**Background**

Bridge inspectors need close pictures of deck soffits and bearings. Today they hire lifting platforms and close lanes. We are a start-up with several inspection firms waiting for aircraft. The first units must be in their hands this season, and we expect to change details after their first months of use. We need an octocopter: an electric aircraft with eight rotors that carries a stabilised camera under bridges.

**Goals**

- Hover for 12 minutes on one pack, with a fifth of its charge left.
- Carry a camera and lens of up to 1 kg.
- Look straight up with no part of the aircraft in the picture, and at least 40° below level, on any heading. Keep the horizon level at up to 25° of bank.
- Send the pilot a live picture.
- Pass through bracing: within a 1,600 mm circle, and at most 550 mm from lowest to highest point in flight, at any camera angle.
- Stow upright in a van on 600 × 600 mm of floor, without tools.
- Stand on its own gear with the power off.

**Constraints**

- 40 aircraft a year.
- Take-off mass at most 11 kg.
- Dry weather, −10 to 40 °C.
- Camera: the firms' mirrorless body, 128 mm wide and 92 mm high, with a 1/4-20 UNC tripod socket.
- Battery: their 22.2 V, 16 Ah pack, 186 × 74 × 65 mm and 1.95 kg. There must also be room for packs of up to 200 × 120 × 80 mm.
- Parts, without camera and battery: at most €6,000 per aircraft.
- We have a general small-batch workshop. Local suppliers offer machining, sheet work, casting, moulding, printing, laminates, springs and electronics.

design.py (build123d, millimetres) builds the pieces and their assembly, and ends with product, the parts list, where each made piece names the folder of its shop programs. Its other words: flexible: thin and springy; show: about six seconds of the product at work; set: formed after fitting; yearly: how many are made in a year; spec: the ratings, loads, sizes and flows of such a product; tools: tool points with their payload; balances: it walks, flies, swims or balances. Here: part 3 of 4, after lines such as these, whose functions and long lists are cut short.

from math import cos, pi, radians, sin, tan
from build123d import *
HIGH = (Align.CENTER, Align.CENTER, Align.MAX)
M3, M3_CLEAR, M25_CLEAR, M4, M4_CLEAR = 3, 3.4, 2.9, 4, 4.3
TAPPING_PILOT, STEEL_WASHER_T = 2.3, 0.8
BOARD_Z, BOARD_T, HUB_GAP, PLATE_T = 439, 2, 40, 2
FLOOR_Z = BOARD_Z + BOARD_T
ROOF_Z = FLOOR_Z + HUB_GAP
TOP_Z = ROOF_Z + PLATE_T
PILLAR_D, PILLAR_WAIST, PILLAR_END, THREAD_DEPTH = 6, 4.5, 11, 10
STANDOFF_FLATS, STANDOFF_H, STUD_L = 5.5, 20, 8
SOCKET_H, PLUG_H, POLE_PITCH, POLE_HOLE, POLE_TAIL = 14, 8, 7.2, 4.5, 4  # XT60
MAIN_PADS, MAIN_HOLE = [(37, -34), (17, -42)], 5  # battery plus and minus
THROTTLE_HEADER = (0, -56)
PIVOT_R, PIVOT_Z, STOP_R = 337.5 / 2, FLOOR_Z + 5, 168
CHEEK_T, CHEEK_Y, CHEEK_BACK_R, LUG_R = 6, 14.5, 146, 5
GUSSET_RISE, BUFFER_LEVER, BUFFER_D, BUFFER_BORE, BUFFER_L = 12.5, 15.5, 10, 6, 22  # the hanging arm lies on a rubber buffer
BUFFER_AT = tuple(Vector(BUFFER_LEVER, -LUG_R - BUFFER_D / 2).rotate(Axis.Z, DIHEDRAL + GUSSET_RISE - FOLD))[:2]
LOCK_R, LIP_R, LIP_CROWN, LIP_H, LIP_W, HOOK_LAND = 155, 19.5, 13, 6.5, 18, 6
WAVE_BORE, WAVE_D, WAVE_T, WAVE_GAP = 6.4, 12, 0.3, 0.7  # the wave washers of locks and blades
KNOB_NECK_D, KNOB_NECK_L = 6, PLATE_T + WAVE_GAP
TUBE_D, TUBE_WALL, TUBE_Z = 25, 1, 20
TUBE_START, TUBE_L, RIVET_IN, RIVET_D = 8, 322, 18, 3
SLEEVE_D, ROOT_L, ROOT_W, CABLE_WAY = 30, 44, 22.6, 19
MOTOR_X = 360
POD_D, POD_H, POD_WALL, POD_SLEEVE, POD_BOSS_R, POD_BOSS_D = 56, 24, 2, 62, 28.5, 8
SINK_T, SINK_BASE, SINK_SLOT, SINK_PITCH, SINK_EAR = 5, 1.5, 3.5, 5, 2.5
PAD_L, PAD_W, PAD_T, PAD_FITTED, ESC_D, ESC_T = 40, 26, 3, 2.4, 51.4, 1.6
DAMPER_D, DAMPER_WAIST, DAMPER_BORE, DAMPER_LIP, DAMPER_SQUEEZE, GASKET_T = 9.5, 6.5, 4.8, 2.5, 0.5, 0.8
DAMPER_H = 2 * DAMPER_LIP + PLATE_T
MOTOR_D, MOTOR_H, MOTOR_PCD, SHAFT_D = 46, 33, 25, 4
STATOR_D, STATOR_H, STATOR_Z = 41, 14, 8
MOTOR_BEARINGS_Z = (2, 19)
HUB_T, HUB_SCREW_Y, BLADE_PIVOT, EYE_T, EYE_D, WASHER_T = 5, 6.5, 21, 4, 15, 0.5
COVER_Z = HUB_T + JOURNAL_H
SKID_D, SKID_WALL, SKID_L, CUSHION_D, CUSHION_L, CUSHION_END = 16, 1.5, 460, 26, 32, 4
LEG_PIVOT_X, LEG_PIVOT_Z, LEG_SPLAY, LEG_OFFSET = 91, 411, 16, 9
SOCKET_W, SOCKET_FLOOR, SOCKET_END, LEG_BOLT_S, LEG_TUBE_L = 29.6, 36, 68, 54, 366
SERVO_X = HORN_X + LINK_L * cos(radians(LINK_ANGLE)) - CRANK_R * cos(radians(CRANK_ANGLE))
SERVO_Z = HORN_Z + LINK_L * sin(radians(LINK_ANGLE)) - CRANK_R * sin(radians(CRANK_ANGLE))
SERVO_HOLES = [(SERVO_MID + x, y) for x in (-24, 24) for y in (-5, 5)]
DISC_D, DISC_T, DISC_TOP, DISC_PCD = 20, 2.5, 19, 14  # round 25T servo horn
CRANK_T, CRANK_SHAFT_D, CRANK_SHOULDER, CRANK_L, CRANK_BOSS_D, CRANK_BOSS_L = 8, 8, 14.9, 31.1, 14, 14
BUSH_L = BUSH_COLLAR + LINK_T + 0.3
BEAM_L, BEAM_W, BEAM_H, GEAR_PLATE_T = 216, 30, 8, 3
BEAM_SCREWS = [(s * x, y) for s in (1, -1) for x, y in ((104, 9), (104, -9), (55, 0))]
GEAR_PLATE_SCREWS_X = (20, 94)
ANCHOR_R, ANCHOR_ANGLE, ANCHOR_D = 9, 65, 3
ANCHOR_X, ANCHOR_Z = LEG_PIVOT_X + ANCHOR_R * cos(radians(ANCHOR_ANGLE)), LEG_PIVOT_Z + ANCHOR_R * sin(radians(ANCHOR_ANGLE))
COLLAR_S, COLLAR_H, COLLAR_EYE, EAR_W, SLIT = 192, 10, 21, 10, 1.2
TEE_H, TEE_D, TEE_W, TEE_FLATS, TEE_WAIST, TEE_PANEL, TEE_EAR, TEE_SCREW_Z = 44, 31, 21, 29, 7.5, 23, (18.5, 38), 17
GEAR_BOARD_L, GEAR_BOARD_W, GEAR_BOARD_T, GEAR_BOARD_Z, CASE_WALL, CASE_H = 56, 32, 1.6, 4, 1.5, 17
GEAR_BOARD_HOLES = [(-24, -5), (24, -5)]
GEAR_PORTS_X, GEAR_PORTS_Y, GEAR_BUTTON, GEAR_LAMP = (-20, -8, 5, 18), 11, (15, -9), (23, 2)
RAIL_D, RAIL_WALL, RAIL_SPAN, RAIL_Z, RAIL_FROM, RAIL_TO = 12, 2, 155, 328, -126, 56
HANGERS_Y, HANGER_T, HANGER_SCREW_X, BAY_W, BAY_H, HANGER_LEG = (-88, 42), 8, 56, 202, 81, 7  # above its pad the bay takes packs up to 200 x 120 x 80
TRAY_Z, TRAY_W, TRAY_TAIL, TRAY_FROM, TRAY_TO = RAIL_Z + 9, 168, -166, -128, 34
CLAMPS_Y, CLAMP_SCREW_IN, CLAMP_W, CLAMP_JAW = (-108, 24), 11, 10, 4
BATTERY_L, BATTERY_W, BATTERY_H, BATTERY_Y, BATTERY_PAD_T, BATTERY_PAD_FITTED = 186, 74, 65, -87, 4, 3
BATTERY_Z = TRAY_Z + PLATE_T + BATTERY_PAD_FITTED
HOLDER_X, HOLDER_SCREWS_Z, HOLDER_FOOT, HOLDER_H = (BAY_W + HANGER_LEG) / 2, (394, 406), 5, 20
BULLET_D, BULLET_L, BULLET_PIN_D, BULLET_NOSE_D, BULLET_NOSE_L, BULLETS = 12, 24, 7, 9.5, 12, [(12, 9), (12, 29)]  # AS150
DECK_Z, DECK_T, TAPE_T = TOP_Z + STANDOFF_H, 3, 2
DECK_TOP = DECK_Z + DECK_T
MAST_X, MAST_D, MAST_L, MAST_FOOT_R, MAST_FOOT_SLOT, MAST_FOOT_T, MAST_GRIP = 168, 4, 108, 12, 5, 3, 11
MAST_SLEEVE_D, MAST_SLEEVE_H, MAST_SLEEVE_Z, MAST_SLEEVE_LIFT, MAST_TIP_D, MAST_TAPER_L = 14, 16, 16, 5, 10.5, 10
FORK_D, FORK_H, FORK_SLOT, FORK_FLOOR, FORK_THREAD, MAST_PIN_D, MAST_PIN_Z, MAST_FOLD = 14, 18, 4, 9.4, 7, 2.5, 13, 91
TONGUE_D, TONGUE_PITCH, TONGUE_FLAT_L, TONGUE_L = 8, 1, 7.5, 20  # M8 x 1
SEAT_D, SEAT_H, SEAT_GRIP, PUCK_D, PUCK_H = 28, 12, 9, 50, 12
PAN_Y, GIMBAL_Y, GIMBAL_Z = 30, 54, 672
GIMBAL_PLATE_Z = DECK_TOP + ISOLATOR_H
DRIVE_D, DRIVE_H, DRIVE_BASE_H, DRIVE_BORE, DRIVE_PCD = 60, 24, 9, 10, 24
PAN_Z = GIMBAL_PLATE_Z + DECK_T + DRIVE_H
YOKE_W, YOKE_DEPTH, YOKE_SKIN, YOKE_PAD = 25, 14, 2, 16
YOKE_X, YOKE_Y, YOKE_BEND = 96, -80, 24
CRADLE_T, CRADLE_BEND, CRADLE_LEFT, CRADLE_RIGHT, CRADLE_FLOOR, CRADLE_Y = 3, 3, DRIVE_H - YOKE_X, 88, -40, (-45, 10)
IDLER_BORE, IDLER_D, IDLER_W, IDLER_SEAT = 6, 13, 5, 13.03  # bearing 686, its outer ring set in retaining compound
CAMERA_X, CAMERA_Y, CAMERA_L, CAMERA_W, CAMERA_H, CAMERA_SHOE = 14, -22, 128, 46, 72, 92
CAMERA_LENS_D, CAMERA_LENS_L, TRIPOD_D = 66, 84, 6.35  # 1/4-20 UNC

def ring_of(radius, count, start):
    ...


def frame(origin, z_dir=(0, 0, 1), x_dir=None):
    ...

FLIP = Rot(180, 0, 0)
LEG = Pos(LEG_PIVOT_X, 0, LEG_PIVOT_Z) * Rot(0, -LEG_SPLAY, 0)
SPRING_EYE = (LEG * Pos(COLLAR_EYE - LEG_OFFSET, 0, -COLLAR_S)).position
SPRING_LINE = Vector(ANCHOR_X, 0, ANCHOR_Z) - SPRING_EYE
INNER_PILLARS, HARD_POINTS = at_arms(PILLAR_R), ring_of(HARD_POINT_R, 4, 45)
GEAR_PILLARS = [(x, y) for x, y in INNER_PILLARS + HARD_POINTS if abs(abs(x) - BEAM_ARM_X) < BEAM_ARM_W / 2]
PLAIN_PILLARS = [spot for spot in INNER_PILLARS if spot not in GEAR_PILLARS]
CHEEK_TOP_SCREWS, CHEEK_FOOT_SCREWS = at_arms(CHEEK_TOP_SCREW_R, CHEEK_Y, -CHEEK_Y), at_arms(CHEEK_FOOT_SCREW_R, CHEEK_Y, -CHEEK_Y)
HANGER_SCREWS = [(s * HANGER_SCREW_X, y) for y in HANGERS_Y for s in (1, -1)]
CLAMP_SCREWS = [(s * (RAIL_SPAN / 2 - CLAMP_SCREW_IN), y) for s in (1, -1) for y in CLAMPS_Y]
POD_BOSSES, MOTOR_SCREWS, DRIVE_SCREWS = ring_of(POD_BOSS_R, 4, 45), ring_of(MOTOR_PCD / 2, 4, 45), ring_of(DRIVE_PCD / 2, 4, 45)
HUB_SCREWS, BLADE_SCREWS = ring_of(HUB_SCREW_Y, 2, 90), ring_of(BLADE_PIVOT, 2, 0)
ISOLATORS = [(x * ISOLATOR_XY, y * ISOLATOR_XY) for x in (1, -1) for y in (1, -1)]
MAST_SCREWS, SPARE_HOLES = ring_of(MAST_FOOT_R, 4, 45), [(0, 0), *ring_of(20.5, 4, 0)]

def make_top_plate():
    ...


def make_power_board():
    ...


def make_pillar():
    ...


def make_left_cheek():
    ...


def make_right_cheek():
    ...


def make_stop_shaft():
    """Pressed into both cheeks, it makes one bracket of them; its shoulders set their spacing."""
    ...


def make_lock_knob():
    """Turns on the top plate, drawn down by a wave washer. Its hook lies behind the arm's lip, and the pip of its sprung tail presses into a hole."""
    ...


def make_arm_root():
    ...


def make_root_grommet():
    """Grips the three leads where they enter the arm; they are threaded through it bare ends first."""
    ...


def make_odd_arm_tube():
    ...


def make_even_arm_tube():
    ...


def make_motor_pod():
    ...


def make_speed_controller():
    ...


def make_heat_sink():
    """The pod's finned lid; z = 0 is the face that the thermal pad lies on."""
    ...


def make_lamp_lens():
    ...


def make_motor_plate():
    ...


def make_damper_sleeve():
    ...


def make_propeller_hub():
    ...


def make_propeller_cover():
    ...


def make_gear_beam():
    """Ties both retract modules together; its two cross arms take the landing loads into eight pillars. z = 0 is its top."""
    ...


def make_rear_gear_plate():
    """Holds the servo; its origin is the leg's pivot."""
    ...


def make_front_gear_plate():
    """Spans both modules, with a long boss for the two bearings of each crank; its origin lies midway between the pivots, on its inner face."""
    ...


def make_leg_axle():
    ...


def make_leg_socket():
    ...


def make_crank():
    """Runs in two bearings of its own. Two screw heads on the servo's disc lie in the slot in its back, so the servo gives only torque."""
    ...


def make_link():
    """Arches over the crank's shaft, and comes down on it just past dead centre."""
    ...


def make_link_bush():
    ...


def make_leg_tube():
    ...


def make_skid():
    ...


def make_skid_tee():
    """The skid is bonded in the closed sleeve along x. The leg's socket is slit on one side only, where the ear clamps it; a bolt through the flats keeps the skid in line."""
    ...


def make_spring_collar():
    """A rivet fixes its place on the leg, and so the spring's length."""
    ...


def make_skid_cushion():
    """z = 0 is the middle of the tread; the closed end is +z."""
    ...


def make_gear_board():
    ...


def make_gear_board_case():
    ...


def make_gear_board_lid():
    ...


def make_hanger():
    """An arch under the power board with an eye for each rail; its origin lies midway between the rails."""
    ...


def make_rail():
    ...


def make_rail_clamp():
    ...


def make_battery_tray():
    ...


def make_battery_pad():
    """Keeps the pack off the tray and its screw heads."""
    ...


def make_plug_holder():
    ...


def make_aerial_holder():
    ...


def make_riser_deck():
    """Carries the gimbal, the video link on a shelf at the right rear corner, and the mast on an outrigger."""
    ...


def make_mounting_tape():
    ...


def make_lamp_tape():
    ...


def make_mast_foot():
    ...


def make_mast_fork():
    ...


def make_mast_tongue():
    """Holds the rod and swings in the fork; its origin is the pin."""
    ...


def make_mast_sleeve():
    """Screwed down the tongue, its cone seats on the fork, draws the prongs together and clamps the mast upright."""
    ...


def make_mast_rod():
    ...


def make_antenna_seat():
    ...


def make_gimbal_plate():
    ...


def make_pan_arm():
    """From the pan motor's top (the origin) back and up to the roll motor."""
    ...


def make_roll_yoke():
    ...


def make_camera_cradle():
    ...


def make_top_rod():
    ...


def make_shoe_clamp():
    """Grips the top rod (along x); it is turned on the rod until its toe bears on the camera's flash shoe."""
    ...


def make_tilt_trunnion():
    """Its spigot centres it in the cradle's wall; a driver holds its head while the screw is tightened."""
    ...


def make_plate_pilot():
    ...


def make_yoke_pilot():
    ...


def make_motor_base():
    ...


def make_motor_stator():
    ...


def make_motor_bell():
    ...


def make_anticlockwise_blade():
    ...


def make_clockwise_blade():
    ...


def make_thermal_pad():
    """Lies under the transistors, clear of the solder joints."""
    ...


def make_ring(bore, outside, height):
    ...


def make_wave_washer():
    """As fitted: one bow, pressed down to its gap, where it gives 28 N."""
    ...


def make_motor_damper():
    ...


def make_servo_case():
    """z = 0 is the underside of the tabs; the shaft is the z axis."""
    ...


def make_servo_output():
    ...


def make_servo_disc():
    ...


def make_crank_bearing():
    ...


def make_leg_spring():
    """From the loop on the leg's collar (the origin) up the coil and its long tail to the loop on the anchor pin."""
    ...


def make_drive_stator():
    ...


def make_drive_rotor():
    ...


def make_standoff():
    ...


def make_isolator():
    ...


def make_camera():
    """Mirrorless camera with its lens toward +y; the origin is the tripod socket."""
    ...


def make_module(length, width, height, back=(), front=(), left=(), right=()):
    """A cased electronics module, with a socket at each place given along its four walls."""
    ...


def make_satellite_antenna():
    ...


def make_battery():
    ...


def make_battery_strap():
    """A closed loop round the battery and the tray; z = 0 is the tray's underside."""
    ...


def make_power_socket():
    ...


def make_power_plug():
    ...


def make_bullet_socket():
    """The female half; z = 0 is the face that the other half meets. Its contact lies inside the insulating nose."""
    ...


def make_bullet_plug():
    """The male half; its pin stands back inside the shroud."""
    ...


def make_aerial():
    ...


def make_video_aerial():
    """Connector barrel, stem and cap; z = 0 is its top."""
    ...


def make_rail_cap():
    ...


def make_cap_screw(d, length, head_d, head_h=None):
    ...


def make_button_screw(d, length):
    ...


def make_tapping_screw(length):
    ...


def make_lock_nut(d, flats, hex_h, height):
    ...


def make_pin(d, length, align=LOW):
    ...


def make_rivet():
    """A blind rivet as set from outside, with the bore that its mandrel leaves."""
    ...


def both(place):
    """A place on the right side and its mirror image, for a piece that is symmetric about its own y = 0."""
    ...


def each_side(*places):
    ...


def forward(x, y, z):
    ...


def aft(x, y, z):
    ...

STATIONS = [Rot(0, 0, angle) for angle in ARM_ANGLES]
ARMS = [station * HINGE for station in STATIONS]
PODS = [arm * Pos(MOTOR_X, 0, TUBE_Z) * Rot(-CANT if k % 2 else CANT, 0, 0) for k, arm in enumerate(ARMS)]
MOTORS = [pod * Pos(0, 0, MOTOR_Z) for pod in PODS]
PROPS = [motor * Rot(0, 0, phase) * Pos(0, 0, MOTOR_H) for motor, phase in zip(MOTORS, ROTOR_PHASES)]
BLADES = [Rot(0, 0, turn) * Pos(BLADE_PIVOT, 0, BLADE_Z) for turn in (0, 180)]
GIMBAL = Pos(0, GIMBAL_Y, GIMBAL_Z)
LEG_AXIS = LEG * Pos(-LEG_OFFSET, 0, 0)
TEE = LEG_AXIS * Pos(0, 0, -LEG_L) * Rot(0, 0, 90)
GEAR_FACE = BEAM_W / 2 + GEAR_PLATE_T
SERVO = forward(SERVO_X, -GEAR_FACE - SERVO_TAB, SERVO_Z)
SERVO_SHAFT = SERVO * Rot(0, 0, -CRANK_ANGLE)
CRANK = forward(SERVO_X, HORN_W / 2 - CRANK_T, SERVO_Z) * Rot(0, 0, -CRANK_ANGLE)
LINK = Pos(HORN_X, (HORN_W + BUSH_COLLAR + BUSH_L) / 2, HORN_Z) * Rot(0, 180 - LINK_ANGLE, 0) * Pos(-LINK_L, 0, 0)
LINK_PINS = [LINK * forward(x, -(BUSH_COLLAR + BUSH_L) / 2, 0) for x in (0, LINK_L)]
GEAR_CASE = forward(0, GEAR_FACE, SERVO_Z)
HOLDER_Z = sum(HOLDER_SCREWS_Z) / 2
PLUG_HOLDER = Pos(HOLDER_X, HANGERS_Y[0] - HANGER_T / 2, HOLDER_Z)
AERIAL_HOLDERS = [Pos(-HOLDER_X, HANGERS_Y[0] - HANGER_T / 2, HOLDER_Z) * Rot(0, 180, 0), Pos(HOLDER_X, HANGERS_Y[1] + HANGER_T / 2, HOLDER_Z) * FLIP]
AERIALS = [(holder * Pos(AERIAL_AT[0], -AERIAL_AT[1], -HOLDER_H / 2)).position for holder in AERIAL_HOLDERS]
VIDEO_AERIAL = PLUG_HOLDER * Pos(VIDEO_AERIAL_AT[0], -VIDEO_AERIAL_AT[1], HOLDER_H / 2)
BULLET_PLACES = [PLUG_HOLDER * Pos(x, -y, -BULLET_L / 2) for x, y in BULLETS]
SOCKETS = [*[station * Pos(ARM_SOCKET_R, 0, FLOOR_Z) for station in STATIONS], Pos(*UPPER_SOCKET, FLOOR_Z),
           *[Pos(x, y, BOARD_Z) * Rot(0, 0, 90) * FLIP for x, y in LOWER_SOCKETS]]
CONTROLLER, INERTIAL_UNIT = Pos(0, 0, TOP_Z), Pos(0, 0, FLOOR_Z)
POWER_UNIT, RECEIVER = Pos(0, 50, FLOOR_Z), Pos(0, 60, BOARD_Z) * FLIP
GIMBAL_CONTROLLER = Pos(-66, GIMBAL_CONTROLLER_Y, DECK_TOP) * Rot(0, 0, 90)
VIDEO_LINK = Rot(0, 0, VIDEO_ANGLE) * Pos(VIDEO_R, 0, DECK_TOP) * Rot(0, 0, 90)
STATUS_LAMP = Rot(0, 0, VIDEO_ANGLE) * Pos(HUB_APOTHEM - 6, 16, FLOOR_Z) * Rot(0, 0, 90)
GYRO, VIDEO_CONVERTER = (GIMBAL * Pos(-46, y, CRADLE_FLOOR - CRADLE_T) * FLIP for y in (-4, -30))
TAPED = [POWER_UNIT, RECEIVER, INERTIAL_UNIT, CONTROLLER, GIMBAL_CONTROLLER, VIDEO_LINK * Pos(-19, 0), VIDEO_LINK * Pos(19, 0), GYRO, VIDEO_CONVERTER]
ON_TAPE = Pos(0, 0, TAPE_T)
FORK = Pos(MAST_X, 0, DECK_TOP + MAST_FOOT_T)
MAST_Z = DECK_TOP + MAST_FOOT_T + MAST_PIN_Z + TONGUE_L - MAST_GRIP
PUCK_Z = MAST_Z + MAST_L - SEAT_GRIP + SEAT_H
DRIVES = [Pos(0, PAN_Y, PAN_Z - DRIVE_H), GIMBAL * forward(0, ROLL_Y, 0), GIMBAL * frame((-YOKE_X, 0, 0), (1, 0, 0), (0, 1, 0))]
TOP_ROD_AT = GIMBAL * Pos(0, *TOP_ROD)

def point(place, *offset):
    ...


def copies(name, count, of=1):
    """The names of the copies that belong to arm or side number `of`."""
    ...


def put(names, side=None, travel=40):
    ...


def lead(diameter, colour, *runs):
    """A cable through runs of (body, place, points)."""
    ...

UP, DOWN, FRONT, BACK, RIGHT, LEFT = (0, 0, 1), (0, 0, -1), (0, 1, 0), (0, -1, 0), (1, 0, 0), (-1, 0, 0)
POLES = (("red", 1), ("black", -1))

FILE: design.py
def top_unit():
    """Avionics, riser and mast."""
    taped = {4: ("Flight controller-1", "Top plate-1"), 5: ("Gimbal controller-1", "Riser deck-1"), 6: ("Video link-1", "Riser deck-1"), 7: ("Video link-1", "Riser deck-1")}
    return {
        "bodies": {"mast": ["Mast tongue-1", "Mast rod-1", "Antenna seat-1", "Satellite antenna-1"], "mast sleeve": ["Mast sleeve-1"]},
        "joints": [{"name": "mast fold", "type": "hinge", "on": "hub", "moves": "mast", "at": point(FORK, 0, 0, MAST_PIN_Z), "axis": RIGHT, "range": [-MAST_FOLD, MAST_FOLD],
                    "after": {"mast sleeve": 360 * MAST_SLEEVE_LIFT / TONGUE_PITCH}, "holds_by": ["Mast sleeve-1", "Mast fork-1"]},
                   {"name": "mast sleeve", "type": "screw", "on": "mast", "moves": "mast sleeve", "at": point(FORK, 0, 0, MAST_SLEEVE_Z + MAST_SLEEVE_H / 2), "axis": UP, "pitch": TONGUE_PITCH,
                    "range": [0, 360 * MAST_SLEEVE_LIFT / TONGUE_PITCH]}],
        "stops": [{"joint": "mast sleeve", "at": 0, "between": ["Mast sleeve-1", "Mast fork-1"]}],
        "joins": [*[[f"Mounting tape-{k}", piece, "glue"] for k, pair in taped.items() for piece in pair],
                  ["Mast pin-1", "Mast fork-1", "press"], ["Mast rod-1", "Mast tongue-1", "glue"], ["Mast rod-1", "Antenna seat-1", "glue"],
                  ["Satellite antenna-1", "Antenna seat-1", "glue"]],  # the antenna sticks on its own adhesive film
        "order": [put(copies("Standoff", 4), UP), put("Mounting tape-4", UP), put("Flight controller-1", UP),
                  {"group": "riser", "steps": [
                       put("Riser deck-1"), put([*copies("Isolator", 4), "Mast foot-1"], UP), put(["Mast fork-1", *copies("Mast foot screw, thread lock", 4)], UP),
                       put([*copies("Isolator screw, thread lock", 4), *copies("Mast foot nut", 4), "Mast screw, thread lock-1"], DOWN),
                       put("Mast tongue-1", UP), put("Mast pin-1", RIGHT), put("Mast rod-1", UP), put("Mast sleeve-1", UP, 130), put("Antenna seat-1", UP), put("Satellite antenna-1", UP)]},
                  put("@riser", UP), put(copies("Deck screw, thread lock", 4), UP), put(copies("Mounting tape", 7)[4:], UP), put(["Gimbal controller-1", "Video link-1"], UP)]}


def gimbal_unit():
    """Pan, roll and tilt with the camera, and last the battery."""
    short, long = "Gimbal plate screw, thread lock", "Yoke screw, thread lock"
    motors = [[f"Gimbal stator-{k}", f"Gimbal rotor-{k}"] for k in (1, 2, 3)]
    pilots = copies("Plate pilot", 2) + copies("Yoke pilot", 4)
    return {
        "bodies": {"pan arm": ["Gimbal rotor-1", "Pan arm-1", "Gimbal stator-2", *copies(long, 8), *pilots[2:4]],
                   "yoke": ["Gimbal rotor-2", "Roll yoke-1", "Gimbal stator-3", "Tilt bearing outer ring-1", *copies(long, 8, 2), *pilots[4:]],
                   "camera": ["Gimbal rotor-3", "Camera cradle-1", "Camera-1", "Camera screw-1", "Top rod-1", "Shoe clamp-1", "Shoe clamp screw-1", "Tilt trunnion-1", "Tilt bearing inner ring-1",
                              "Mounting tape-8", "Camera gyro-1", "Mounting tape-9", "Video converter-1", "Trunnion washer-1", pilots[1], *copies(short, 4, 2), *copies("Cradle screw, thread lock", 3)]},
        "joins": [["Tilt bearing outer ring-1", "Roll yoke-1", "glue"], ["Shoe clamp-1", "Top rod-1", "clamp"],
                  *[[f"Mounting tape-{k}", piece, "glue"] for k, module in ((8, "Camera gyro-1"), (9, "Video converter-1")) for piece in ("Camera cradle-1", module)],
                  *[[pilot, f"{piece}-1", "press"] for pilot, piece in zip(pilots, ("Gimbal plate", "Camera cradle", "Pan arm", "Pan arm", "Roll yoke", "Roll yoke"))],
                  ["Battery pad-1", "Battery tray-1", "glue"], ["Battery strap-1", "Battery-1", "tie"], ["Battery strap-1", "Battery tray-1", "tie"]],  # the strap shuts by hook and loop
        "joints": [{"name": "pan", "type": "hinge", "on": "hub", "moves": "pan arm", "at": point(DRIVES[0], 0, 0, DRIVE_H / 2), "axis": UP, "range": [-180, 180]},
                   {"name": "roll", "type": "hinge", "on": "pan arm", "moves": "yoke", "at": point(DRIVES[1], 0, 0, DRIVE_H / 2), "axis": FRONT, "range": [-30, 30]},
                   {"name": "tilt", "type": "hinge", "on": "yoke", "moves": "camera", "at": point(GIMBAL), "axis": RIGHT, "range": [-45, 90]}],
        "drives": [{"joint": joint, "by": motor, "rated": 0.35, "peak": 0.7, "speed": 120} for joint, motor in zip(("pan", "roll", "tilt"), motors)],
        "order": [{"group": "cradle", "steps": [put("Camera cradle-1"), put(pilots[1], RIGHT), put(motors[2], LEFT), put(copies(short, 4, 2), RIGHT),
                                                put(["Mounting tape-8", "Mounting tape-9"], DOWN), put(["Camera gyro-1", "Video converter-1"], DOWN)]},
                  {"group": "top rod", "steps": [put("Top rod-1"), put("Shoe clamp-1", LEFT, 110), put("Shoe clamp screw-1", UP)]},
                  {"group": "gimbal", "steps": [
                       put("Gimbal plate-1"), put(pilots[0], DOWN), put(motors[0], UP), put(copies(short, 4), DOWN), put("Pan arm-1", UP), put(pilots[2], UP), put(copies(long, 4), UP),
                       put(pilots[3], BACK), put(motors[1], FRONT), put(copies(long, 4, 2), BACK), put("Roll yoke-1", FRONT), put(pilots[4], FRONT), put(copies(long, 4, 3), FRONT),
                       put(["Tilt bearing outer ring-1", "Tilt bearing inner ring-1"], RIGHT), put("@cradle", FRONT, 80), put(pilots[5], LEFT), put(copies(long, 4, 4), LEFT),
                       put("Tilt trunnion-1", RIGHT), put("Trunnion washer-1", LEFT), put("Cradle screw, thread lock-3", LEFT)]},
                  put("@gimbal", UP), put(copies("Isolator screw, thread lock", 4, 2), UP),
                  put("Camera-1", FRONT, 80), put("Camera screw-1", DOWN, 20), put("@top rod", UP), put("Cradle screw, thread lock-1", LEFT), put("Cradle screw, thread lock-2", RIGHT),
                  put("Battery pad-1", BACK, 130), put("Battery-1", BACK, 130), {"put": ["Battery strap-1"], "in_place": "threaded"}, put("Battery minus socket-1", DOWN), put("Battery plug-1", DOWN)]}


def gathered(units):
    """The bodies, joints, joins and steps of all units, in their order."""
    whole = {"bodies": {"hub": ["Power board-1"]}}
    for unit in units:
        for word, entries in unit.items():
            whole[word] = {**whole[word], **entries} if word == "bodies" else whole.get(word, []) + entries
    return whole


def made(name, material, finish, folder=None, **more):
    return {name: {"folder": folder or name.lower().replace(" ", "_"), "material": material, "finish": finish, **more}}


def tapped(holes, start, end, d=M3, pitch=0.5, male=False):
    return [{"male": male, "d": d, "pitch": pitch, "from": [x, y, start], "to": [x, y, end]} for x, y in holes]


if __name__ == "__main__":
    button, isolator_screw = {length: make_button_screw(M3, length) for length in (6, 8, 10, 12, 16, 20)}, make_button_screw(M4, 8)
    tapping = {length: make_tapping_screw(length) for length in (9.5, 13, 16)}
    pivot_screw, leg_bolt, clamp_screw, dog_screw = make_cap_screw(M4, 35, 7), make_cap_screw(M3, 35, 5.5), make_cap_screw(2.5, 16, 4.5), make_cap_screw(M3, 4, 5.5)
    nut, small_nut, rivet, set_screw, anchor_pin = make_lock_nut(M3, 5.5, 2.4, 4), make_lock_nut(2.5, 5, 2, 2.75), make_rivet(), make_pin(M3, 5, HIGH), make_pin(ANCHOR_D, 2 * GEAR_FACE)
    link_washer, lock_washer, motor_bearing = make_ring(3.2, 9, STEEL_WASHER_T), make_ring(3.2, 12, STEEL_WASHER_T), make_ring(SHAFT_D, 9, 4)
    blade_washer, wave_washer, stop_shaft, arm_buffer = make_ring(WAVE_BORE, WAVE_D, WASHER_T), make_wave_washer(), make_stop_shaft(), make_ring(BUFFER_BORE, BUFFER_D, BUFFER_L)
    pillar, left_cheek, right_cheek, lock_knob, standoff = make_pillar(), make_left_cheek(), make_right_cheek(), make_lock_knob(), make_standoff()
    arm_root, odd_tube, even_tube, motor_pod = make_arm_root(), make_odd_arm_tube(), make_even_arm_tube(), make_motor_pod()
    speed_controller, thermal_pad, heat_sink, lamp_lens = make_speed_controller(), make_thermal_pad(), make_heat_sink(), make_lamp_lens()
    motor_plate, motor_damper, damper_sleeve = make_motor_plate(), make_motor_damper(), make_damper_sleeve()
    motor_base, motor_stator, motor_bell = make_motor_base(), make_motor_stator(), make_motor_bell()
    propeller_hub, propeller_cover, anticlockwise_blade, clockwise_blade = make_propeller_hub(), make_propeller_cover(), make_anticlockwise_blade(), make_clockwise_blade()
    rear_gear_plate, crank_bearing, servo_disc = make_rear_gear_plate(), make_crank_bearing(), make_servo_disc()
    leg_axle, leg_socket, crank, link, link_bush = make_leg_axle(), make_leg_socket(), make_crank(), make_link(), make_link_bush()
    servo_case, servo_output, leg_spring, spring_collar = make_servo_case(), make_servo_output(), make_leg_spring(), make_spring_collar()
    leg_tube, skid, skid_tee, skid_cushion = make_leg_tube(), make_skid(), make_skid_tee(), make_skid_cushion()
    hanger, rail, rail_clamp, rail_cap, aerial_holder, aerial = make_hanger(), make_rail(), make_rail_clamp(), make_rail_cap(), make_aerial_holder(), make_aerial()
    power_socket, power_plug, bullet_socket, bullet_plug = make_power_socket(), make_power_plug(), make_bullet_socket(), make_bullet_plug()
    tape, isolator, drive_stator, drive_rotor = make_mounting_tape(), make_isolator(), make_drive_stator(), make_drive_rotor()
    root_grommet, plate_pilot, yoke_pilot = make_root_grommet(), make_plate_pilot(), make_yoke_pilot()
    idler = GIMBAL * frame((YOKE_X + 2, 0, 0), RIGHT)
    plate_pads = [face * Pos(0, 0, DECK_T) for face in (DRIVES[0] * FLIP, DRIVES[2] * Pos(0, 0, DRIVE_H))]
    yoke_pads = [face * Pos(0, 0, YOKE_DEPTH) for face in (DRIVES[0] * Pos(0, 0, DRIVE_H), DRIVES[1] * FLIP, DRIVES[1] * Pos(0, 0, DRIVE_H), DRIVES[2] * FLIP)]

    assembly = Compound(children=[
        Pos(0, 0, BOARD_Z) * make_power_board(),  # Power board-1
        Pos(0, 0, ROOF_Z) * make_top_plate(),  # Top plate-1
        *[Pos(x, y, FLOOR_Z) * pillar for x, y in PLAIN_PILLARS + GEAR_PILLARS],  # Pillar
        *[station * Pos(PIVOT_R, CHEEK_Y, PIVOT_Z) * left_cheek for station in STATIONS],  # Left cheek
        *[station * Pos(PIVOT_R, -CHEEK_Y, PIVOT_Z) * right_cheek for station in STATIONS],  # Right cheek
        *[station * Pos(PIVOT_R, 0, PIVOT_Z) * forward(BUFFER_AT[0], 0, BUFFER_AT[1]) * stop_shaft for station in STATIONS],  # Stop shaft
        *[station * Pos(PIVOT_R, 0, PIVOT_Z) * forward(BUFFER_AT[0], -BUFFER_L / 2, BUFFER_AT[1]) * arm_buffer for station in STATIONS],  # Arm buffer
        *[Pos(x, y, BOARD_Z) * FLIP * button[8] for x, y in CHEEK_FOOT_SCREWS + PLAIN_PILLARS],  # Bottom screw, thread lock
        *[Pos(x, y, TOP_Z) * button[8] for x, y in INNER_PILLARS + CHEEK_TOP_SCREWS],  # Top screw, thread lock
        *[station * aft(PIVOT_R, -CHEEK_Y - CHEEK_T / 2, PIVOT_Z) * pivot_screw for station in STATIONS],  # Pivot screw, thread lock
        *[station * Pos(LOCK_R, 0, TOP_Z) * lock_knob for station in STATIONS],  # Lock knob
        *[station * Pos(LOCK_R, 0, ROOF_Z) * FLIP * wave_washer for station in STATIONS],  # Lock wave washer
        *[station * Pos(LOCK_R, 0, TOP_Z - KNOB_NECK_L) * FLIP * lock_washer for station in STATIONS],  # Lock washer
        *[station * Pos(LOCK_R, 0, TOP_Z - KNOB_NECK_L - STEEL_WASHER_T) * FLIP * tapping[9.5] for station in STATIONS],  # Lock screw
        *[place * power_socket for place in SOCKETS],  # Power socket
        *[place * Pos(0, 0, SOCKET_H) * power_plug for place in SOCKETS],  # Power plug

        *[arm * arm_root for arm in ARMS],  # Arm root
        *[arm * Pos(TUBE_START, 0, TUBE_Z) * odd_tube for arm in ARMS[::2]],  # Odd arm tube
        *[arm * Pos(TUBE_START, 0, TUBE_Z) * even_tube for arm in ARMS[1::2]],  # Even arm tube

        *[place * Pos(0, 0, SLEEVE_D / 2) * rivet for arm, pod in zip(ARMS, PODS) for place in (arm * Pos(TUBE_START + RIVET_IN, 0, TUBE_Z), pod * Pos(TUBE_START + TUBE_L - RIVET_IN - MOTOR_X, 0))],  # Tube rivet
        *[arm * frame((TUBE_START, 0, TUBE_Z), LEFT, FRONT) * root_grommet for arm in ARMS],  # Root grommet
        *[pod * motor_pod for pod in PODS],  # Motor pod
        *[pod * Pos(0, 0, PAD_FITTED - POD_H / 2) * speed_controller for pod in PODS],  # Speed controller
        *[pod * Pos(0, 0, -POD_H / 2) * thermal_pad for pod in PODS],  # Thermal pad
        *[pod * Pos(0, 0, -POD_H / 2) * heat_sink for pod in PODS],  # Heat sink
        *[pod * Pos(0, 0, -POD_H / 2 - SINK_T) * FLIP * lamp_lens for pod in PODS],  # Lamp lens
        *[pod * Pos(x, y, -POD_H / 2 - SINK_EAR) * FLIP * tapping[13] for pod in PODS for x, y in POD_BOSSES],  # Heat sink screw
        *[motor * Pos(0, 0, -PLATE_T) * motor_plate for motor in MOTORS],  # Motor plate
        *[pod * Pos(x, y, POD_H / 2) * motor_damper for pod in PODS for x, y in POD_BOSSES],  # Motor damper
        *[pod * Pos(x, y, POD_H / 2) * damper_sleeve for pod in PODS for x, y in POD_BOSSES],  # Damper sleeve
        *[pod * Pos(x, y, POD_H / 2 + DAMPER_H + GASKET_T) * tapping[16] for pod in PODS for x, y in POD_BOSSES],  # Damper screw
        *[motor * Pos(x, y, -PLATE_T) * FLIP * button[6] for motor in MOTORS for x, y in MOTOR_SCREWS],  # Motor screw, thread lock
        *[motor * motor_base for motor in MOTORS],  # Motor base
        *[motor * Pos(0, 0, STATOR_Z) * motor_stator for motor in MOTORS],  # Motor stator
        *[motor * Pos(0, 0, z) * motor_bearing for motor in MOTORS for z in MOTOR_BEARINGS_Z],  # Motor bearing
        *[prop * Pos(0, 0, -MOTOR_H) * motor_bell for prop in PROPS],  # Motor bell
        *[prop * propeller_hub for prop in PROPS],  # Propeller hub
        *[prop * Pos(x, y, HUB_T) * button[10] for prop in PROPS for x, y in HUB_SCREWS],  # Propeller hub screw, thread lock
        *[prop * Pos(x, y, HUB_T) * blade_washer for prop in PROPS for x, y in BLADE_SCREWS],  # Lower blade washer
        *[prop * Pos(x, y, COVER_Z - WAVE_GAP - WASHER_T) * blade_washer for prop in PROPS for x, y in BLADE_SCREWS],  # Upper blade washer
        *[prop * Pos(x, y, COVER_Z - WAVE_GAP) * wave_washer for prop in PROPS for x, y in BLADE_SCREWS],  # Blade wave washer
        *[prop * place * anticlockwise_blade for prop in PROPS[::2] for place in BLADES],  # Anticlockwise blade
        *[prop * place * clockwise_blade for prop in PROPS[1::2] for place in BLADES],  # Clockwise blade
        *[prop * Pos(0, 0, COVER_Z) * propeller_cover for prop in PROPS[:2]],  # Nose propeller cover
        *[prop * Pos(0, 0, COVER_Z) * propeller_cover for prop in PROPS[2:]],  # Propeller cover
        *[prop * Pos(x, y, COVER_Z + PLATE_T) * button[8] for prop in PROPS for x, y in BLADE_SCREWS],  # Blade screw, thread lock

        Pos(0, 0, BOARD_Z) * make_gear_beam(),  # Gear beam-1
        *[Pos(x, y, FLOOR_Z) * button[8] for x, y in BEAM_SCREWS],  # Beam screw, thread lock
        *[Pos(x, y, BOARD_Z - BEAM_H) * FLIP * button[16] for x, y in GEAR_PILLARS],  # Beam arm screw, thread lock
        *[place * rear_gear_plate for place in both(Pos(LEG_PIVOT_X, -(BEAM_W + GEAR_PLATE_T) / 2, LEG_PIVOT_Z))],  # Rear gear plate
        Pos(0, BEAM_W / 2, LEG_PIVOT_Z) * make_front_gear_plate(),  # Front gear plate-1
        *[place * crank_bearing for place in each_side(forward(SERVO_X, BEAM_W / 2, SERVO_Z), aft(SERVO_X, BEAM_W / 2 + CRANK_BOSS_L, SERVO_Z))],  # Crank bearing
        *[face(s * x, y, BOARD_Z - BEAM_H / 2) * button[10] for face, y in ((aft, -GEAR_FACE), (forward, GEAR_FACE)) for x in GEAR_PLATE_SCREWS_X for s in (1, -1)],  # Gear plate screw, thread lock
        *[place * leg_axle for place in both(forward(LEG_PIVOT_X, -BEAM_W / 2, LEG_PIVOT_Z))],  # Leg axle
        *[face(s * LEG_PIVOT_X, y, LEG_PIVOT_Z) * button[10] for face, y in ((aft, -GEAR_FACE), (forward, GEAR_FACE)) for s in (1, -1)],  # Axle screw, thread lock
        *[place * anchor_pin for place in both(forward(ANCHOR_X, -GEAR_FACE, ANCHOR_Z))],  # Anchor pin
        *[place * servo_case for place in both(SERVO)],  # Servo case
        *[place * servo_output for place in both(SERVO_SHAFT)],  # Servo output
        *[place * servo_disc for place in both(SERVO_SHAFT)],  # Servo disc
        *[place * button[6] for place in both(SERVO_SHAFT * Pos(0, 0, DISC_TOP))],  # Disc screw, thread lock
        *[place * dog_screw for place in each_side(*[SERVO_SHAFT * Pos(x, y, DISC_TOP) for x, y in ring_of(DISC_PCD / 2, 2, 90)])],  # Dog screw, thread lock
        *[place * button[6] for place in each_side(*[SERVO * Pos(x, y) * FLIP for x, y in SERVO_HOLES])],  # Servo screw, thread lock
        *[place * crank for place in both(CRANK)],  # Crank
        *[place * link_washer for place in both(CRANK * Pos(0, 0, CRANK_L))],  # Crank washer
        *[place * button[8] for place in both(CRANK * Pos(0, 0, CRANK_L + STEEL_WASHER_T))],  # Crank screw, thread lock
        *[place * link for place in both(LINK)],  # Link
        *[place * link_bush for place in each_side(*LINK_PINS)],  # Link bush
        *[place * Pos(0, 0, BUSH_L) * link_washer for place in each_side(*LINK_PINS)],  # Link washer
        *[place * Pos(0, 0, BUSH_L + STEEL_WASHER_T) * button[12] for place in each_side(*LINK_PINS)],  # Link screw, thread lock
        *[place * leg_socket for place in both(LEG)],  # Leg socket
        *[place * leg_tube for place in both(LEG_AXIS * Pos(0, 0, -SOCKET_FLOOR))],  # Leg tube
        *[place * leg_bolt for place in both(LEG_AXIS * aft(0, 0.1 - SOCKET_W / 2, -LEG_BOLT_S))],  # Leg bolt
        *[place * nut for place in each_side(LEG_AXIS * forward(0, SOCKET_W / 2 - 0.1, -LEG_BOLT_S), TEE * forward(0, TEE_FLATS / 2, TEE_SCREW_Z))],  # Leg nut
        *[place * spring_collar for place in both(LEG_AXIS * Pos(0, 0, -COLLAR_S))],  # Spring collar
        *[place * rivet for place in both(LEG_AXIS * frame((-SLEEVE_D / 2, 0, -COLLAR_S), LEFT))],  # Collar rivet
        *[place * leg_spring for place in both(frame(SPRING_EYE, SPRING_LINE, Vector(FRONT).cross(SPRING_LINE)))],  # Leg spring
        *[place * skid_tee for place in both(TEE)],  # Skid tee
        *[place * skid for place in both(TEE * frame((CUSHION_END - SKID_L / 2, 0, 0), RIGHT))],  # Skid
        *[place * skid_cushion for place in each_side(*[TEE * frame((s * (SKID_L - CUSHION_L) / 2, 0, 0), (s, 0, 0)) for s in (1, -1)])],  # Skid cushion
        *[place * leg_bolt for place in both(TEE * aft(0, -TEE_FLATS / 2, TEE_SCREW_Z))],  # Skid screw
        *[place * clamp_screw for place in each_side(TEE * aft(TEE_EAR[0], -EAR_W / 2, TEE_EAR[1]), forward(SPRING_EYE.X, EAR_W / 2, SPRING_EYE.Z))],  # Clamp screw
        *[place * small_nut for place in each_side(TEE * forward(TEE_EAR[0], EAR_W / 2, TEE_EAR[1]), aft(SPRING_EYE.X, -EAR_W / 2, SPRING_EYE.Z))],  # Clamp nut
        GEAR_CASE * make_gear_board_case(),  # Gear board case-1
        GEAR_CASE * Pos(0, 0, GEAR_BOARD_Z) * make_gear_board(),  # Gear board-1
        GEAR_CASE * make_gear_board_lid(),  # Gear board lid-1
        *[GEAR_CASE * Pos(x, y, CASE_H) * button[20] for x, y in GEAR_BOARD_HOLES],  # Case screw, thread lock

        *[Pos(0, y, RAIL_Z) * hanger for y in HANGERS_Y],  # Hanger
        *[Pos(x, y, FLOOR_Z) * button[8] for x, y in HANGER_SCREWS],  # Hanger screw, thread lock
        *[place * rail for place in both(forward(RAIL_SPAN / 2, RAIL_FROM, RAIL_Z))],  # Rail
        *[Pos(s * RAIL_SPAN / 2, y, RAIL_Z - RAIL_D / 2 - 5) * FLIP * set_screw for s in (1, -1) for y in HANGERS_Y],  # Rail set screw, thread lock
        *[place * rail_cap for place in each_side(aft(RAIL_SPAN / 2, RAIL_FROM, RAIL_Z), forward(RAIL_SPAN / 2, RAIL_TO, RAIL_Z))],  # Rail cap
        *[place * rail_clamp for place in each_side(*[Pos(RAIL_SPAN / 2, y, RAIL_Z) for y in CLAMPS_Y])],  # Rail clamp
        Pos(0, 0, TRAY_Z) * make_battery_tray(),  # Battery tray-1
        *[Pos(x, y, TRAY_Z + PLATE_T) * button[20] for x, y in CLAMP_SCREWS],  # Tray screw
        *[Pos(x, y, RAIL_Z - CLAMP_JAW) * FLIP * Rot(0, 0, 30) * nut for x, y in CLAMP_SCREWS],  # Tray nut
        Pos(0, 0, TRAY_Z + PLATE_T) * make_battery_pad(),  # Battery pad-1
        Pos(0, BATTERY_Y, BATTERY_Z) * make_battery(),  # Battery-1
        Pos(0, BATTERY_Y, TRAY_Z) * make_battery_strap(),  # Battery strap-1
        PLUG_HOLDER * make_plug_holder(),  # Plug holder-1
        BULLET_PLACES[0] * bullet_socket,  # Battery socket-1
        BULLET_PLACES[0] * FLIP * bullet_plug,  # Battery plug-1
        BULLET_PLACES[1] * bullet_plug,  # Battery minus plug-1
        BULLET_PLACES[1] * FLIP * bullet_socket,  # Battery minus socket-1
        VIDEO_AERIAL * make_video_aerial(),  # Video aerial-1
        *[place * aerial_holder for place in AERIAL_HOLDERS],  # Aerial holder
        *[Pos(spot) * aerial for spot in AERIALS],  # Aerial
        *[holder * aft(0, -HOLDER_FOOT, z - HOLDER_Z) * button[12] for holder in (PLUG_HOLDER, *AERIAL_HOLDERS) for z in HOLDER_SCREWS_Z],  # Holder screw, thread lock

        *[place * tape for place in TAPED],  # Mounting tape
        STATUS_LAMP * make_lamp_tape(),  # Lamp tape-1
        STATUS_LAMP * ON_TAPE * make_module(20, 10, 34, front=[0]),  # Status lamp-1
        POWER_UNIT * ON_TAPE * make_module(40, 28, 10, front=[-9, 9], left=[0]),  # Power unit-1
        RECEIVER * ON_TAPE * make_module(40, 24, 10, back=[-9, 0, 9], left=[-4], right=[-4]),  # Receiver-1
        CONTROLLER * ON_TAPE * make_module(54, 39, 15, back=range(-18, 19, 9), front=range(-18, 19, 9), right=[0]),  # Flight controller-1
        INERTIAL_UNIT * ON_TAPE * make_module(41, 31, 21, back=[-8, 8]),  # Inertial unit-1
        GIMBAL_CONTROLLER * ON_TAPE * make_module(48, 36, 11, back=range(-15, 16, 10), front=[-4], left=[2]),  # Gimbal controller-1
        VIDEO_LINK * ON_TAPE * make_module(74, 30, 31, back=range(-24, 25, 16), front=[0, 12]),  # Video link-1
        GYRO * ON_TAPE * make_module(26, 18, 7, back=[0]),  # Camera gyro-1
        VIDEO_CONVERTER * ON_TAPE * make_module(32, 22, 8, front=[-8, 4]),  # Video converter-1
        *[Pos(x, y, TOP_Z) * standoff for x, y in HARD_POINTS],  # Standoff
        Pos(0, 0, DECK_Z) * make_riser_deck(),  # Riser deck-1
        *[Pos(x, y, DECK_TOP) * button[10] for x, y in HARD_POINTS],  # Deck screw, thread lock
        Pos(MAST_X, 0, DECK_TOP) * make_mast_foot(),  # Mast foot-1
        *[FORK * Pos(x, y) * button[12] for x, y in MAST_SCREWS],  # Mast foot screw, thread lock
        *[Pos(MAST_X + x, y, DECK_Z) * FLIP * nut for x, y in MAST_SCREWS],  # Mast foot nut
        Pos(MAST_X, 0, DECK_TOP) * FLIP * button[8],  # Mast screw, thread lock-1
        FORK * make_mast_fork(),  # Mast fork-1
        FORK * Pos(0, 0, MAST_PIN_Z) * make_mast_tongue(),  # Mast tongue-1
        FORK * frame((-6, 0, MAST_PIN_Z), RIGHT) * make_pin(MAST_PIN_D, 12),  # Mast pin-1
        FORK * Pos(0, 0, MAST_SLEEVE_Z) * make_mast_sleeve(),  # Mast sleeve-1
        Pos(MAST_X, 0, MAST_Z) * make_mast_rod(),  # Mast rod-1
        Pos(MAST_X, 0, PUCK_Z - SEAT_H) * make_antenna_seat(),  # Antenna seat-1
        Pos(MAST_X, 0, PUCK_Z) * make_satellite_antenna(),  # Satellite antenna-1

        *[Pos(x, PAN_Y + y, DECK_TOP) * isolator for x, y in ISOLATORS],  # Isolator
        *[Pos(x, y) * place * isolator_screw for place in (Pos(0, PAN_Y, DECK_Z) * FLIP, DRIVES[0]) for x, y in ISOLATORS],  # Isolator screw, thread lock
        Pos(0, PAN_Y, GIMBAL_PLATE_Z) * make_gimbal_plate(),  # Gimbal plate-1
        *[place * drive_stator for place in DRIVES],  # Gimbal stator
        *[place * drive_rotor for place in DRIVES],  # Gimbal rotor
        *[pad * Pos(x, y) * button[8] for pad in plate_pads for x, y in DRIVE_SCREWS],  # Gimbal plate screw, thread lock
        *[pad * Pos(x, y) * button[20] for pad in yoke_pads for x, y in DRIVE_SCREWS],  # Yoke screw, thread lock
        *[pad * plate_pilot for pad in plate_pads],  # Plate pilot
        *[pad * yoke_pilot for pad in yoke_pads],  # Yoke pilot
        Pos(0, PAN_Y, PAN_Z) * make_pan_arm(),  # Pan arm-1
        GIMBAL * make_roll_yoke(),  # Roll yoke-1
        idler * make_ring(8.4, IDLER_D, IDLER_W),  # Tilt bearing outer ring-1
        idler * make_ring(IDLER_BORE, 8.2, IDLER_W),  # Tilt bearing inner ring-1
        GIMBAL * frame((CRADLE_RIGHT, 0, 0), RIGHT) * make_tilt_trunnion(),  # Tilt trunnion-1
        GIMBAL * make_camera_cradle(),  # Camera cradle-1
        TOP_ROD_AT * frame((CRADLE_LEFT + CRADLE_T, 0, 0), RIGHT) * make_top_rod(),  # Top rod-1
        TOP_ROD_AT * frame((CRADLE_LEFT, 0, 0), LEFT) * button[10],  # Cradle screw, thread lock-1
        TOP_ROD_AT * frame((CRADLE_RIGHT, 0, 0), RIGHT) * button[10],  # Cradle screw, thread lock-2
        GIMBAL * frame((CRADLE_RIGHT - CRADLE_T, 0, 0), LEFT) * link_washer,  # Trunnion washer-1
        GIMBAL * frame((CRADLE_RIGHT - CRADLE_T - STEEL_WASHER_T, 0, 0), LEFT) * button[10],  # Cradle screw, thread lock-3
        TOP_ROD_AT * Pos(CAMERA_X, 0) * make_shoe_clamp(),  # Shoe clamp-1
        TOP_ROD_AT * Pos(CAMERA_X, 8.5, 7) * tapping[13],  # Shoe clamp screw-1
        GIMBAL * Pos(CAMERA_X, CAMERA_Y, CRADLE_FLOOR) * make_camera(),  # Camera-1
        GIMBAL * Pos(CAMERA_X, CAMERA_Y, CRADLE_FLOOR - CRADLE_T) * FLIP * make_cap_screw(TRIPOD_D, 8, 18, 5),  # Camera screw-1
    ])

CARBON = "phenolic laminate"
ALLOY, STRONG_ALLOY, NYLON = "aluminium 6061-T6", "aluminium 7075-T6", "PA12"
WEAVE, ANODISED, RED_ANODISED, BLACK, RED = "#2b2a2a plastic", "#252528 anodised", "#8f2226 anodised", "#202022 plastic", "#8f2226 plastic"
LIFT_MOTOR = "brushless outrunner motor 4114, 400 rpm/V, 22.2 V 500 W, sensorless, with fan"
GIMBAL_MOTOR = "brushless gimbal motor 60 x 24, 22.2 V 20 W, with encoder, CAN driver and a 12-way slip ring in its 10 H7 hollow shaft"
RETRACT_SERVO = "standard servo 40 x 20, metal gears, 25T spline, potentiometer, 6 V 2.5 N m"
CENTRE = [(0, 0)]

# Supply rails:
#   22.2 V, 63 A in hover and 186 A for seconds at full throttle: battery (240 A), AS150 plugs (the main switch), 8 AWG leads, power board.
#     The battery has a male plus and a female minus, so it cannot be plugged in reversed.
#     Eight 30 A fuses in 30 A holders and XT60 plugs, 14 AWG, 22.5 A each at 500 W: the 40 A speed controllers, and from each three phase leads to its motor.
#     A motor's peak torque takes 38 A in its phases. The controller gives that only below 60 % duty, where the supply's share is still 22.5 A.
#     Three fused XT60 plugs: power unit (1 A), gear board (1 A), gimbal controller and video link (4 A).
#     The pack has no cut-out, which would stop all rotors at once; the power unit's monitor calls for a landing before it is run down.
#   6 V, 3 A: gear board to both servos.  5 V, 2 A: power unit to flight controller, inertial unit, receiver, lamp and satellite antenna.
# Signals: eight outputs of the flight controller, ribbon, power board's tracks, one throttle lead in each arm; a ninth to the gear board; CAN to the gimbal controller.
#   Seven cores pass the gimbal's slip rings: supply (2) and CAN (2) for the motors' drivers and the gyro, shutter (1), and composite video (2) from the converter to the video link.
# The radio's disarm command stops the rotors; an aircraft has no stop button.
ON_BOARD, UNDER_BOARD, ON_DECK, ON_PAN = Pos(0, 0, FLOOR_Z), Pos(0, 0, BOARD_Z), Pos(0, 0, DECK_TOP), Pos(0, PAN_Y, PAN_Z)
GEAR_PORTS = [GEAR_CASE * Pos(x, GEAR_PORTS_Y, GEAR_BOARD_Z + GEAR_BOARD_T) for x in GEAR_PORTS_X]
HARNESS = {"cables": [
    # battery to its plugs, and their sockets to the power board
    lead(6, "red", ("hub", Pos(BATTERY_L / 2, BATTERY_Y + 18, BATTERY_Z + 10), [(0, 0, 0), (14, -1, -2), (24, -10, -16)]), ("hub", BULLET_PLACES[0], [(1, 8, -52), (0, 0, -38), (0, 0, -BULLET_L)])),
    lead(6, "black", ("hub", Pos(BATTERY_L / 2, BATTERY_Y + 28, BATTERY_Z + 10), [(0, 0, 0), (26, 0, 0), (48, -14, -10), (46, -40, -20)]), ("hub", BULLET_PLACES[1], [(8, 6, -53), (0, 0, -38), (0, 0, -BULLET_L)])),
    lead(6, "red", ("hub", BULLET_PLACES[0], [(0, 0, BULLET_L), (0, 0, 50)]), ("hub", ON_BOARD, [(100, -94, 28), (66, -84, 30), (46, -60, 30), (MAIN_PADS[0][0] + 2, MAIN_PADS[0][1] - 5, 17), (*MAIN_PADS[0], 0)])),
    lead(6, "black", ("hub", BULLET_PLACES[1], [(0, 0, BULLET_L), (0, 0, 46)]), ("hub", ON_BOARD, [(98, -112, 22), (58, -90, 27), (34, -63, 27), (MAIN_PADS[1][0] + 2, MAIN_PADS[1][1] - 4, 16), (*MAIN_PADS[1], 0)])),
    # accessory plugs to the power unit, the gear board and the gimbal controller
    *[lead(2, colour, ("hub", SOCKETS[8], [(0, s * POLE_PITCH / 2, SOCKET_H + PLUG_H), (0, 4 + s * 3, 31 - s * 2)]), ("hub", ON_BOARD, [(-38, 0, 28 - s * 2)]),
           ("hub", POWER_UNIT, [(-38 + s * 1.5, -14, 12), (-30, -s * 1.5, 7), (-18, -s * 1.5, 7)])) for colour, s in POLES],
    *[lead(2, colour, ("hub", SOCKETS[9], [(0, s * POLE_PITCH / 2, SOCKET_H + PLUG_H), (0, s * POLE_PITCH / 2, 28 - s * 2)]),
           ("hub", GEAR_PORTS[0], [(40, -14 - s * 2, 33), (10 + s * 1.5, -5, 27), (s * 1.25, 0, 14), (s * 1.25, 0, 0)])) for colour, s in POLES],
    *[lead(2, colour, ("hub", SOCKETS[10], [(0, s * POLE_PITCH / 2, SOCKET_H + PLUG_H), (0, s * POLE_PITCH / 2 - 1, 28)]),
           ("hub", UNDER_BOARD, [(-50, 57, -37 - s * 2), (-60 - s, 60 + s, -24), (-60 - s, 60 + s, 6)]), ("hub", ON_DECK, [(-54 - s, 54 + s, -36), (-54 - s, 52 + s, -22), (-66, 50 + s * 1.5, -12), (-90, 45 + s * 1.5, -11)]),
           ("hub", GIMBAL_CONTROLLER, [(s * 1.5, 35, -2), (s * 1.5 - 4, 28, 7), (s * 1.5 - 4, 16, 7.5)])) for colour, s in POLES],
    # flight controller to throttle header, inertial unit, power unit, lamp, receiver, gear board, gimbal controller and satellite antenna
    lead(3, "brown", ("hub", CONTROLLER, [(0, -17.5, 9.5), (0, -42, 9.5)]), ("hub", ON_BOARD, [(*THROTTLE_HEADER, 38), (*THROTTLE_HEADER, 0)])),
    lead(2.5, "black", ("hub", CONTROLLER, [(9, -17.5, 9.5), (7, -40, 9.5), (6, -52, -2), (7, -48, -22)]), ("hub", INERTIAL_UNIT, [(8, -30, 12.5), (8, -13.5, 12.5)])),
    lead(2.5, "black", ("hub", CONTROLLER, [(-9, 17.5, 9.5), (-8, 56, 9.5), (-8, 74, -2), (-9, 80, -24)]), ("hub", POWER_UNIT, [(-9, 22, 8), (-9, 12, 7)])),
    lead(2, "white", ("hub", CONTROLLER, [(18, -17.5, 9.5), (21, -28, 9.5), (42, -42, 6), (52, -48, -10)]), ("hub", STATUS_LAMP, [(0, 14, 20), (0, 3, 19)])),
    lead(3, "black", ("hub", CONTROLLER, [(0, 17.5, 9.5), (0, 62, 9.5), (0, 78, -2)]), ("hub", UNDER_BOARD, [(0, 85, 6), (0, 81, -4), (0, 70, -7)])),
    lead(2, "black", ("hub", CONTROLLER, [(18, 17.5, 9.5), (22, 30, 9.5), (44, 44, 7), (54, 54, -8)]), ("hub", UNDER_BOARD, [(60, 60, 6), (60, 60, -30)]), ("hub", GEAR_PORTS[3], [(8, 0, 28), (0, 0, 14), (0, 0, 0)])),
    lead(2, "black", ("hub", CONTROLLER, [(-18, 17.5, 9.5), (-16, 42, 11), (-16, 54, 21)]), ("hub", GIMBAL_CONTROLLER, [(15, -36, 7.5), (15, -16, 7.5)])),
    lead(3, "black", ("hub", CONTROLLER, [(25, 0, 9.5), (90, 0, 11), (118, 0, 22)]), ("hub", Pos(MAST_X, 0, DECK_TOP), [(-22, 8, 14)]),
         ("mast", Pos(MAST_X, 0, DECK_TOP), [(4, 13, 44), (7, 10, 110), (10, 14, PUCK_Z - DECK_TOP)])),
    # gear board to both servos
    *[lead(2, "black", ("hub", port, [(0, 0, 0), (0, 0, 14), (0, 7, 22), (0, 15, 14)]), ("hub", servo, [(-42, s * 26, 0), (-43, s * 14, -18), (-39, s * 2, -22), (-30, 0, -22)]))
      for port, servo, s in zip(GEAR_PORTS[2:0:-1], both(SERVO), (1, -1))],
    # gimbal controller to video link; video link and receiver to their aerials
    lead(3, "black", ("hub", GIMBAL_CONTROLLER, [(-22, 2, 7.5)]), ("hub", ON_DECK, [(-64, -22, 6), (-36, -46, 4), (16, -44, 6)]), ("hub", VIDEO_LINK, [(0, 28, 16), (0, 13, 17.5)])),
    lead(2, "white", ("hub", VIDEO_LINK, [(8, -13, 17.5), (8, -26, 16), (10, -36, -4), (16, -40, -60)]), ("hub", VIDEO_AERIAL, [(-4, 0, 14), (0, 0, 0)])),
    lead(1.5, "black", ("hub", UNDER_BOARD, [(-18, 64, -7), (-50, 70, -10), (-72, 70, -12), (-108, 52, -6), (-116, 0, -5)]), ("hub", Pos(AERIALS[0]), [(1, 20, 24), (0, 0, 14), (0, 0, 5)])),
    lead(1.5, "black", ("hub", UNDER_BOARD, [(18, 64, -7), (50, 70, -10), (72, 70, -12), (106, 58, -7)]), ("hub", Pos(AERIALS[1]), [(-1, 0, 14), (0, 0, 5)])),
    # through the gimbal, from slip ring to slip ring; the two leads on the deck lie in bows, which the trim steps draw out
    lead(3, "black", ("hub", GIMBAL_CONTROLLER, [(5, -16, 7.5), (5, -32, 7)]), ("hub", DRIVES[0], [(-23, 0, -18), (-10, -6, -17), (-1.2, 0, -6), (-1.2, 0, 4)])),
    lead(2, "black", ("hub", VIDEO_LINK, [(12, 13, 17.5), (12, 28, 15)]), ("hub", DRIVES[0], [(20, -60, -17), (-10, -56, -17), (-16, -36, -17), (5, -15, -17), (1.8, 0, -6), (1.8, 0, 4)])),
    lead(3, "black", ("pan arm", ON_PAN, [(0, 0, -4), (0, 0, 15), (3, -11, 25), (16, -34, 18), (16, -62, 11), (16, -94, 38), (17, -102, 82)]), ("pan arm", DRIVES[1], [(21, 8, -14), (11, 1, -26), (0, 0, -16), (0, 0, 4)])),
    lead(3, "black", ("yoke", DRIVES[1], [(0, 0, DRIVE_H - 4), (0, 0, DRIVE_H + 13)]), ("yoke", GIMBAL, [(-8, -75.5, 0), (-30, -76.5, 13), (-60, -84, 17), (-96, -72, 16), (-114, -40, 16)]),
         ("yoke", DRIVES[2], [(-13, 3, -26), (0, 0, -15), (0, 0, 4)])),
    lead(2, "black", ("camera", DRIVES[2], [(0, 2, DRIVE_H - 4), (0, 2, DRIVE_H + 5)]), ("camera", GIMBAL, [(CAMERA_X - CAMERA_L / 2, -10, 6)])),
    lead(2, "black", ("camera", DRIVES[2], [(1.3, -1, DRIVE_H - 4), (1.3, -1, DRIVE_H + 5)]), ("camera", GIMBAL, [(-60, 6, -12), (-54, 20, -38)]), ("camera", GYRO, [(0, -18, 5), (0, -7, 5.5)])),
    lead(2, "black", ("camera", DRIVES[2], [(-1.3, -1, DRIVE_H - 4), (-1.3, -1, DRIVE_H + 5)]), ("camera", GIMBAL, [(-62, -12, -10), (-62, -50, -36)]), ("camera", VIDEO_CONVERTER, [(-8, 18, 5), (-8, 9, 6)])),
    # camera's HDMI socket to the video converter
    lead(3, "black", ("camera", GIMBAL, [(CAMERA_X - CAMERA_L / 2, -30, 0), (-58, -36, -6), (-52, -56, -34)]), ("camera", VIDEO_CONVERTER, [(4, 20, 5), (4, 9, 6)])),
]}

product = {
    "name": "Bridge inspection octocopter drone",
    "yearly": 40,
    "pieces": {
        **{name: entry for names, material, finish in (
            (("Top plate", "Odd arm tube", "Even arm tube", "Motor plate", "Leg tube", "Skid", "Rail", "Battery tray", "Riser deck", "Mast rod", "Gimbal plate"), CARBON, WEAVE),
            (("Left cheek", "Right cheek", "Heat sink", "Propeller hub", "Propeller cover", "Gear beam", "Rear gear plate", "Front gear plate", "Leg socket", "Hanger", "Antenna seat", "Pan arm", "Roll yoke", "Top rod"), ALLOY, ANODISED),
            (("Crank", "Link", "Stop shaft"), STRONG_ALLOY, ANODISED),
            (("Root grommet",), "rubber EPDM", "black rubber"),
            (("Mast foot", "Mast fork"), ALLOY, RED_ANODISED),
            (("Camera cradle",), "aluminium 5052-H32", ANODISED),
            (("Leg axle", "Tilt trunnion", "Link bush"), "stainless steel 303", "stainless steel"),
            (("Damper sleeve",), "brass C360", "nickel"),
            (("Motor pod", "Spring collar", "Skid tee", "Gear board case", "Gear board lid", "Rail clamp", "Aerial holder", "Shoe clamp"), NYLON, BLACK),
            (("Arm root", "Plug holder"), NYLON, RED),
            (("Lock knob",), NYLON, "#c8201e plastic"),
            (("Plate pilot", "Yoke pilot"), "acetal (POM)", BLACK),
            (("Lamp lens",), "acrylic", "clear"),
            (("Skid cushion",), "silicone", "black rubber"),
            (("Battery pad", "Mounting tape", "Lamp tape"), "foam", "black rubber"),
            (("Power board",), "FR4", BLACK),
            (("Speed controller", "Gear board"), "FR4", "green plastic"),
        ) for piece in names for name, entry in made(piece, material, finish).items()},
        **made("Nose propeller cover", ALLOY, RED_ANODISED, "propeller_cover"),
        **made("Pillar", ALLOY, ANODISED, threads=tapped(CENTRE, 0, THREAD_DEPTH) + tapped(CENTRE, HUB_GAP, HUB_GAP - THREAD_DEPTH)),
        **made("Mast tongue", ALLOY, RED_ANODISED, threads=tapped(CENTRE, TONGUE_L, TONGUE_FLAT_L, TONGUE_D, TONGUE_PITCH, True)),
        **made("Mast sleeve", ALLOY, RED_ANODISED, threads=tapped(CENTRE, 0, MAST_SLEEVE_H, TONGUE_D, TONGUE_PITCH)),

        **{name: {"bought": standard, "finish": "blackened steel"} for standard, names in {
            "ISO7380 M3x6": ("Motor screw, thread lock", "Servo screw, thread lock", "Disc screw, thread lock"),
            "ISO7380 M3x8": ("Bottom screw, thread lock", "Top screw, thread lock", "Beam screw, thread lock", "Blade screw, thread lock", "Hanger screw, thread lock",
                             "Crank screw, thread lock", "Mast screw, thread lock", "Gimbal plate screw, thread lock"),
            "ISO7380 M3x10": ("Propeller hub screw, thread lock", "Gear plate screw, thread lock", "Axle screw, thread lock", "Deck screw, thread lock", "Cradle screw, thread lock"),
            "ISO7380 M3x12": ("Link screw, thread lock", "Holder screw, thread lock", "Mast foot screw, thread lock"), "ISO7380 M4x8": ("Isolator screw, thread lock",),
            "ISO7380 M3x16": ("Beam arm screw, thread lock",), "ISO7380 M3x20": ("Case screw, thread lock", "Tray screw", "Yoke screw, thread lock"),
            "ISO4762 M4x35": ("Pivot screw, thread lock",), "ISO4762 M3x35": ("Leg bolt", "Skid screw"), "ISO4762 M2.5x16": ("Clamp screw",), "ISO4762 M3x4": ("Dog screw, thread lock",),
            "TAPPING 2.9x9.5": ("Lock screw",), "TAPPING 2.9x13": ("Heat sink screw", "Shoe clamp screw"), "TAPPING 2.9x16": ("Damper screw",),
            "ISO10511 M3": ("Leg nut", "Tray nut", "Mast foot nut"), "ISO10511 M2.5": ("Clamp nut",), "ISO4026 M3x5": ("Rail set screw, thread lock",), "ISO2338 3x36": ("Anchor pin",), "ISO2338 2.5x12": ("Mast pin",),
        }.items() for name in names},
        **{name: {"bought": "blind rivet ISO 15977, 3 x 8", "material": "aluminium 5052-H32", "finish": "aluminium", "grams": 0.25, "set": True} for name in ("Tube rivet", "Collar rivet")},
        "Standoff": {"bought": "hexagon standoff M3 x 20, male and female", "material": "stainless steel 303", "finish": "stainless steel", "grams": 4,
                     "threads": tapped(CENTRE, 0, -STUD_L, male=True) + tapped(CENTRE, STANDOFF_H, STANDOFF_H - THREAD_DEPTH)},  # its stud is set in thread lock
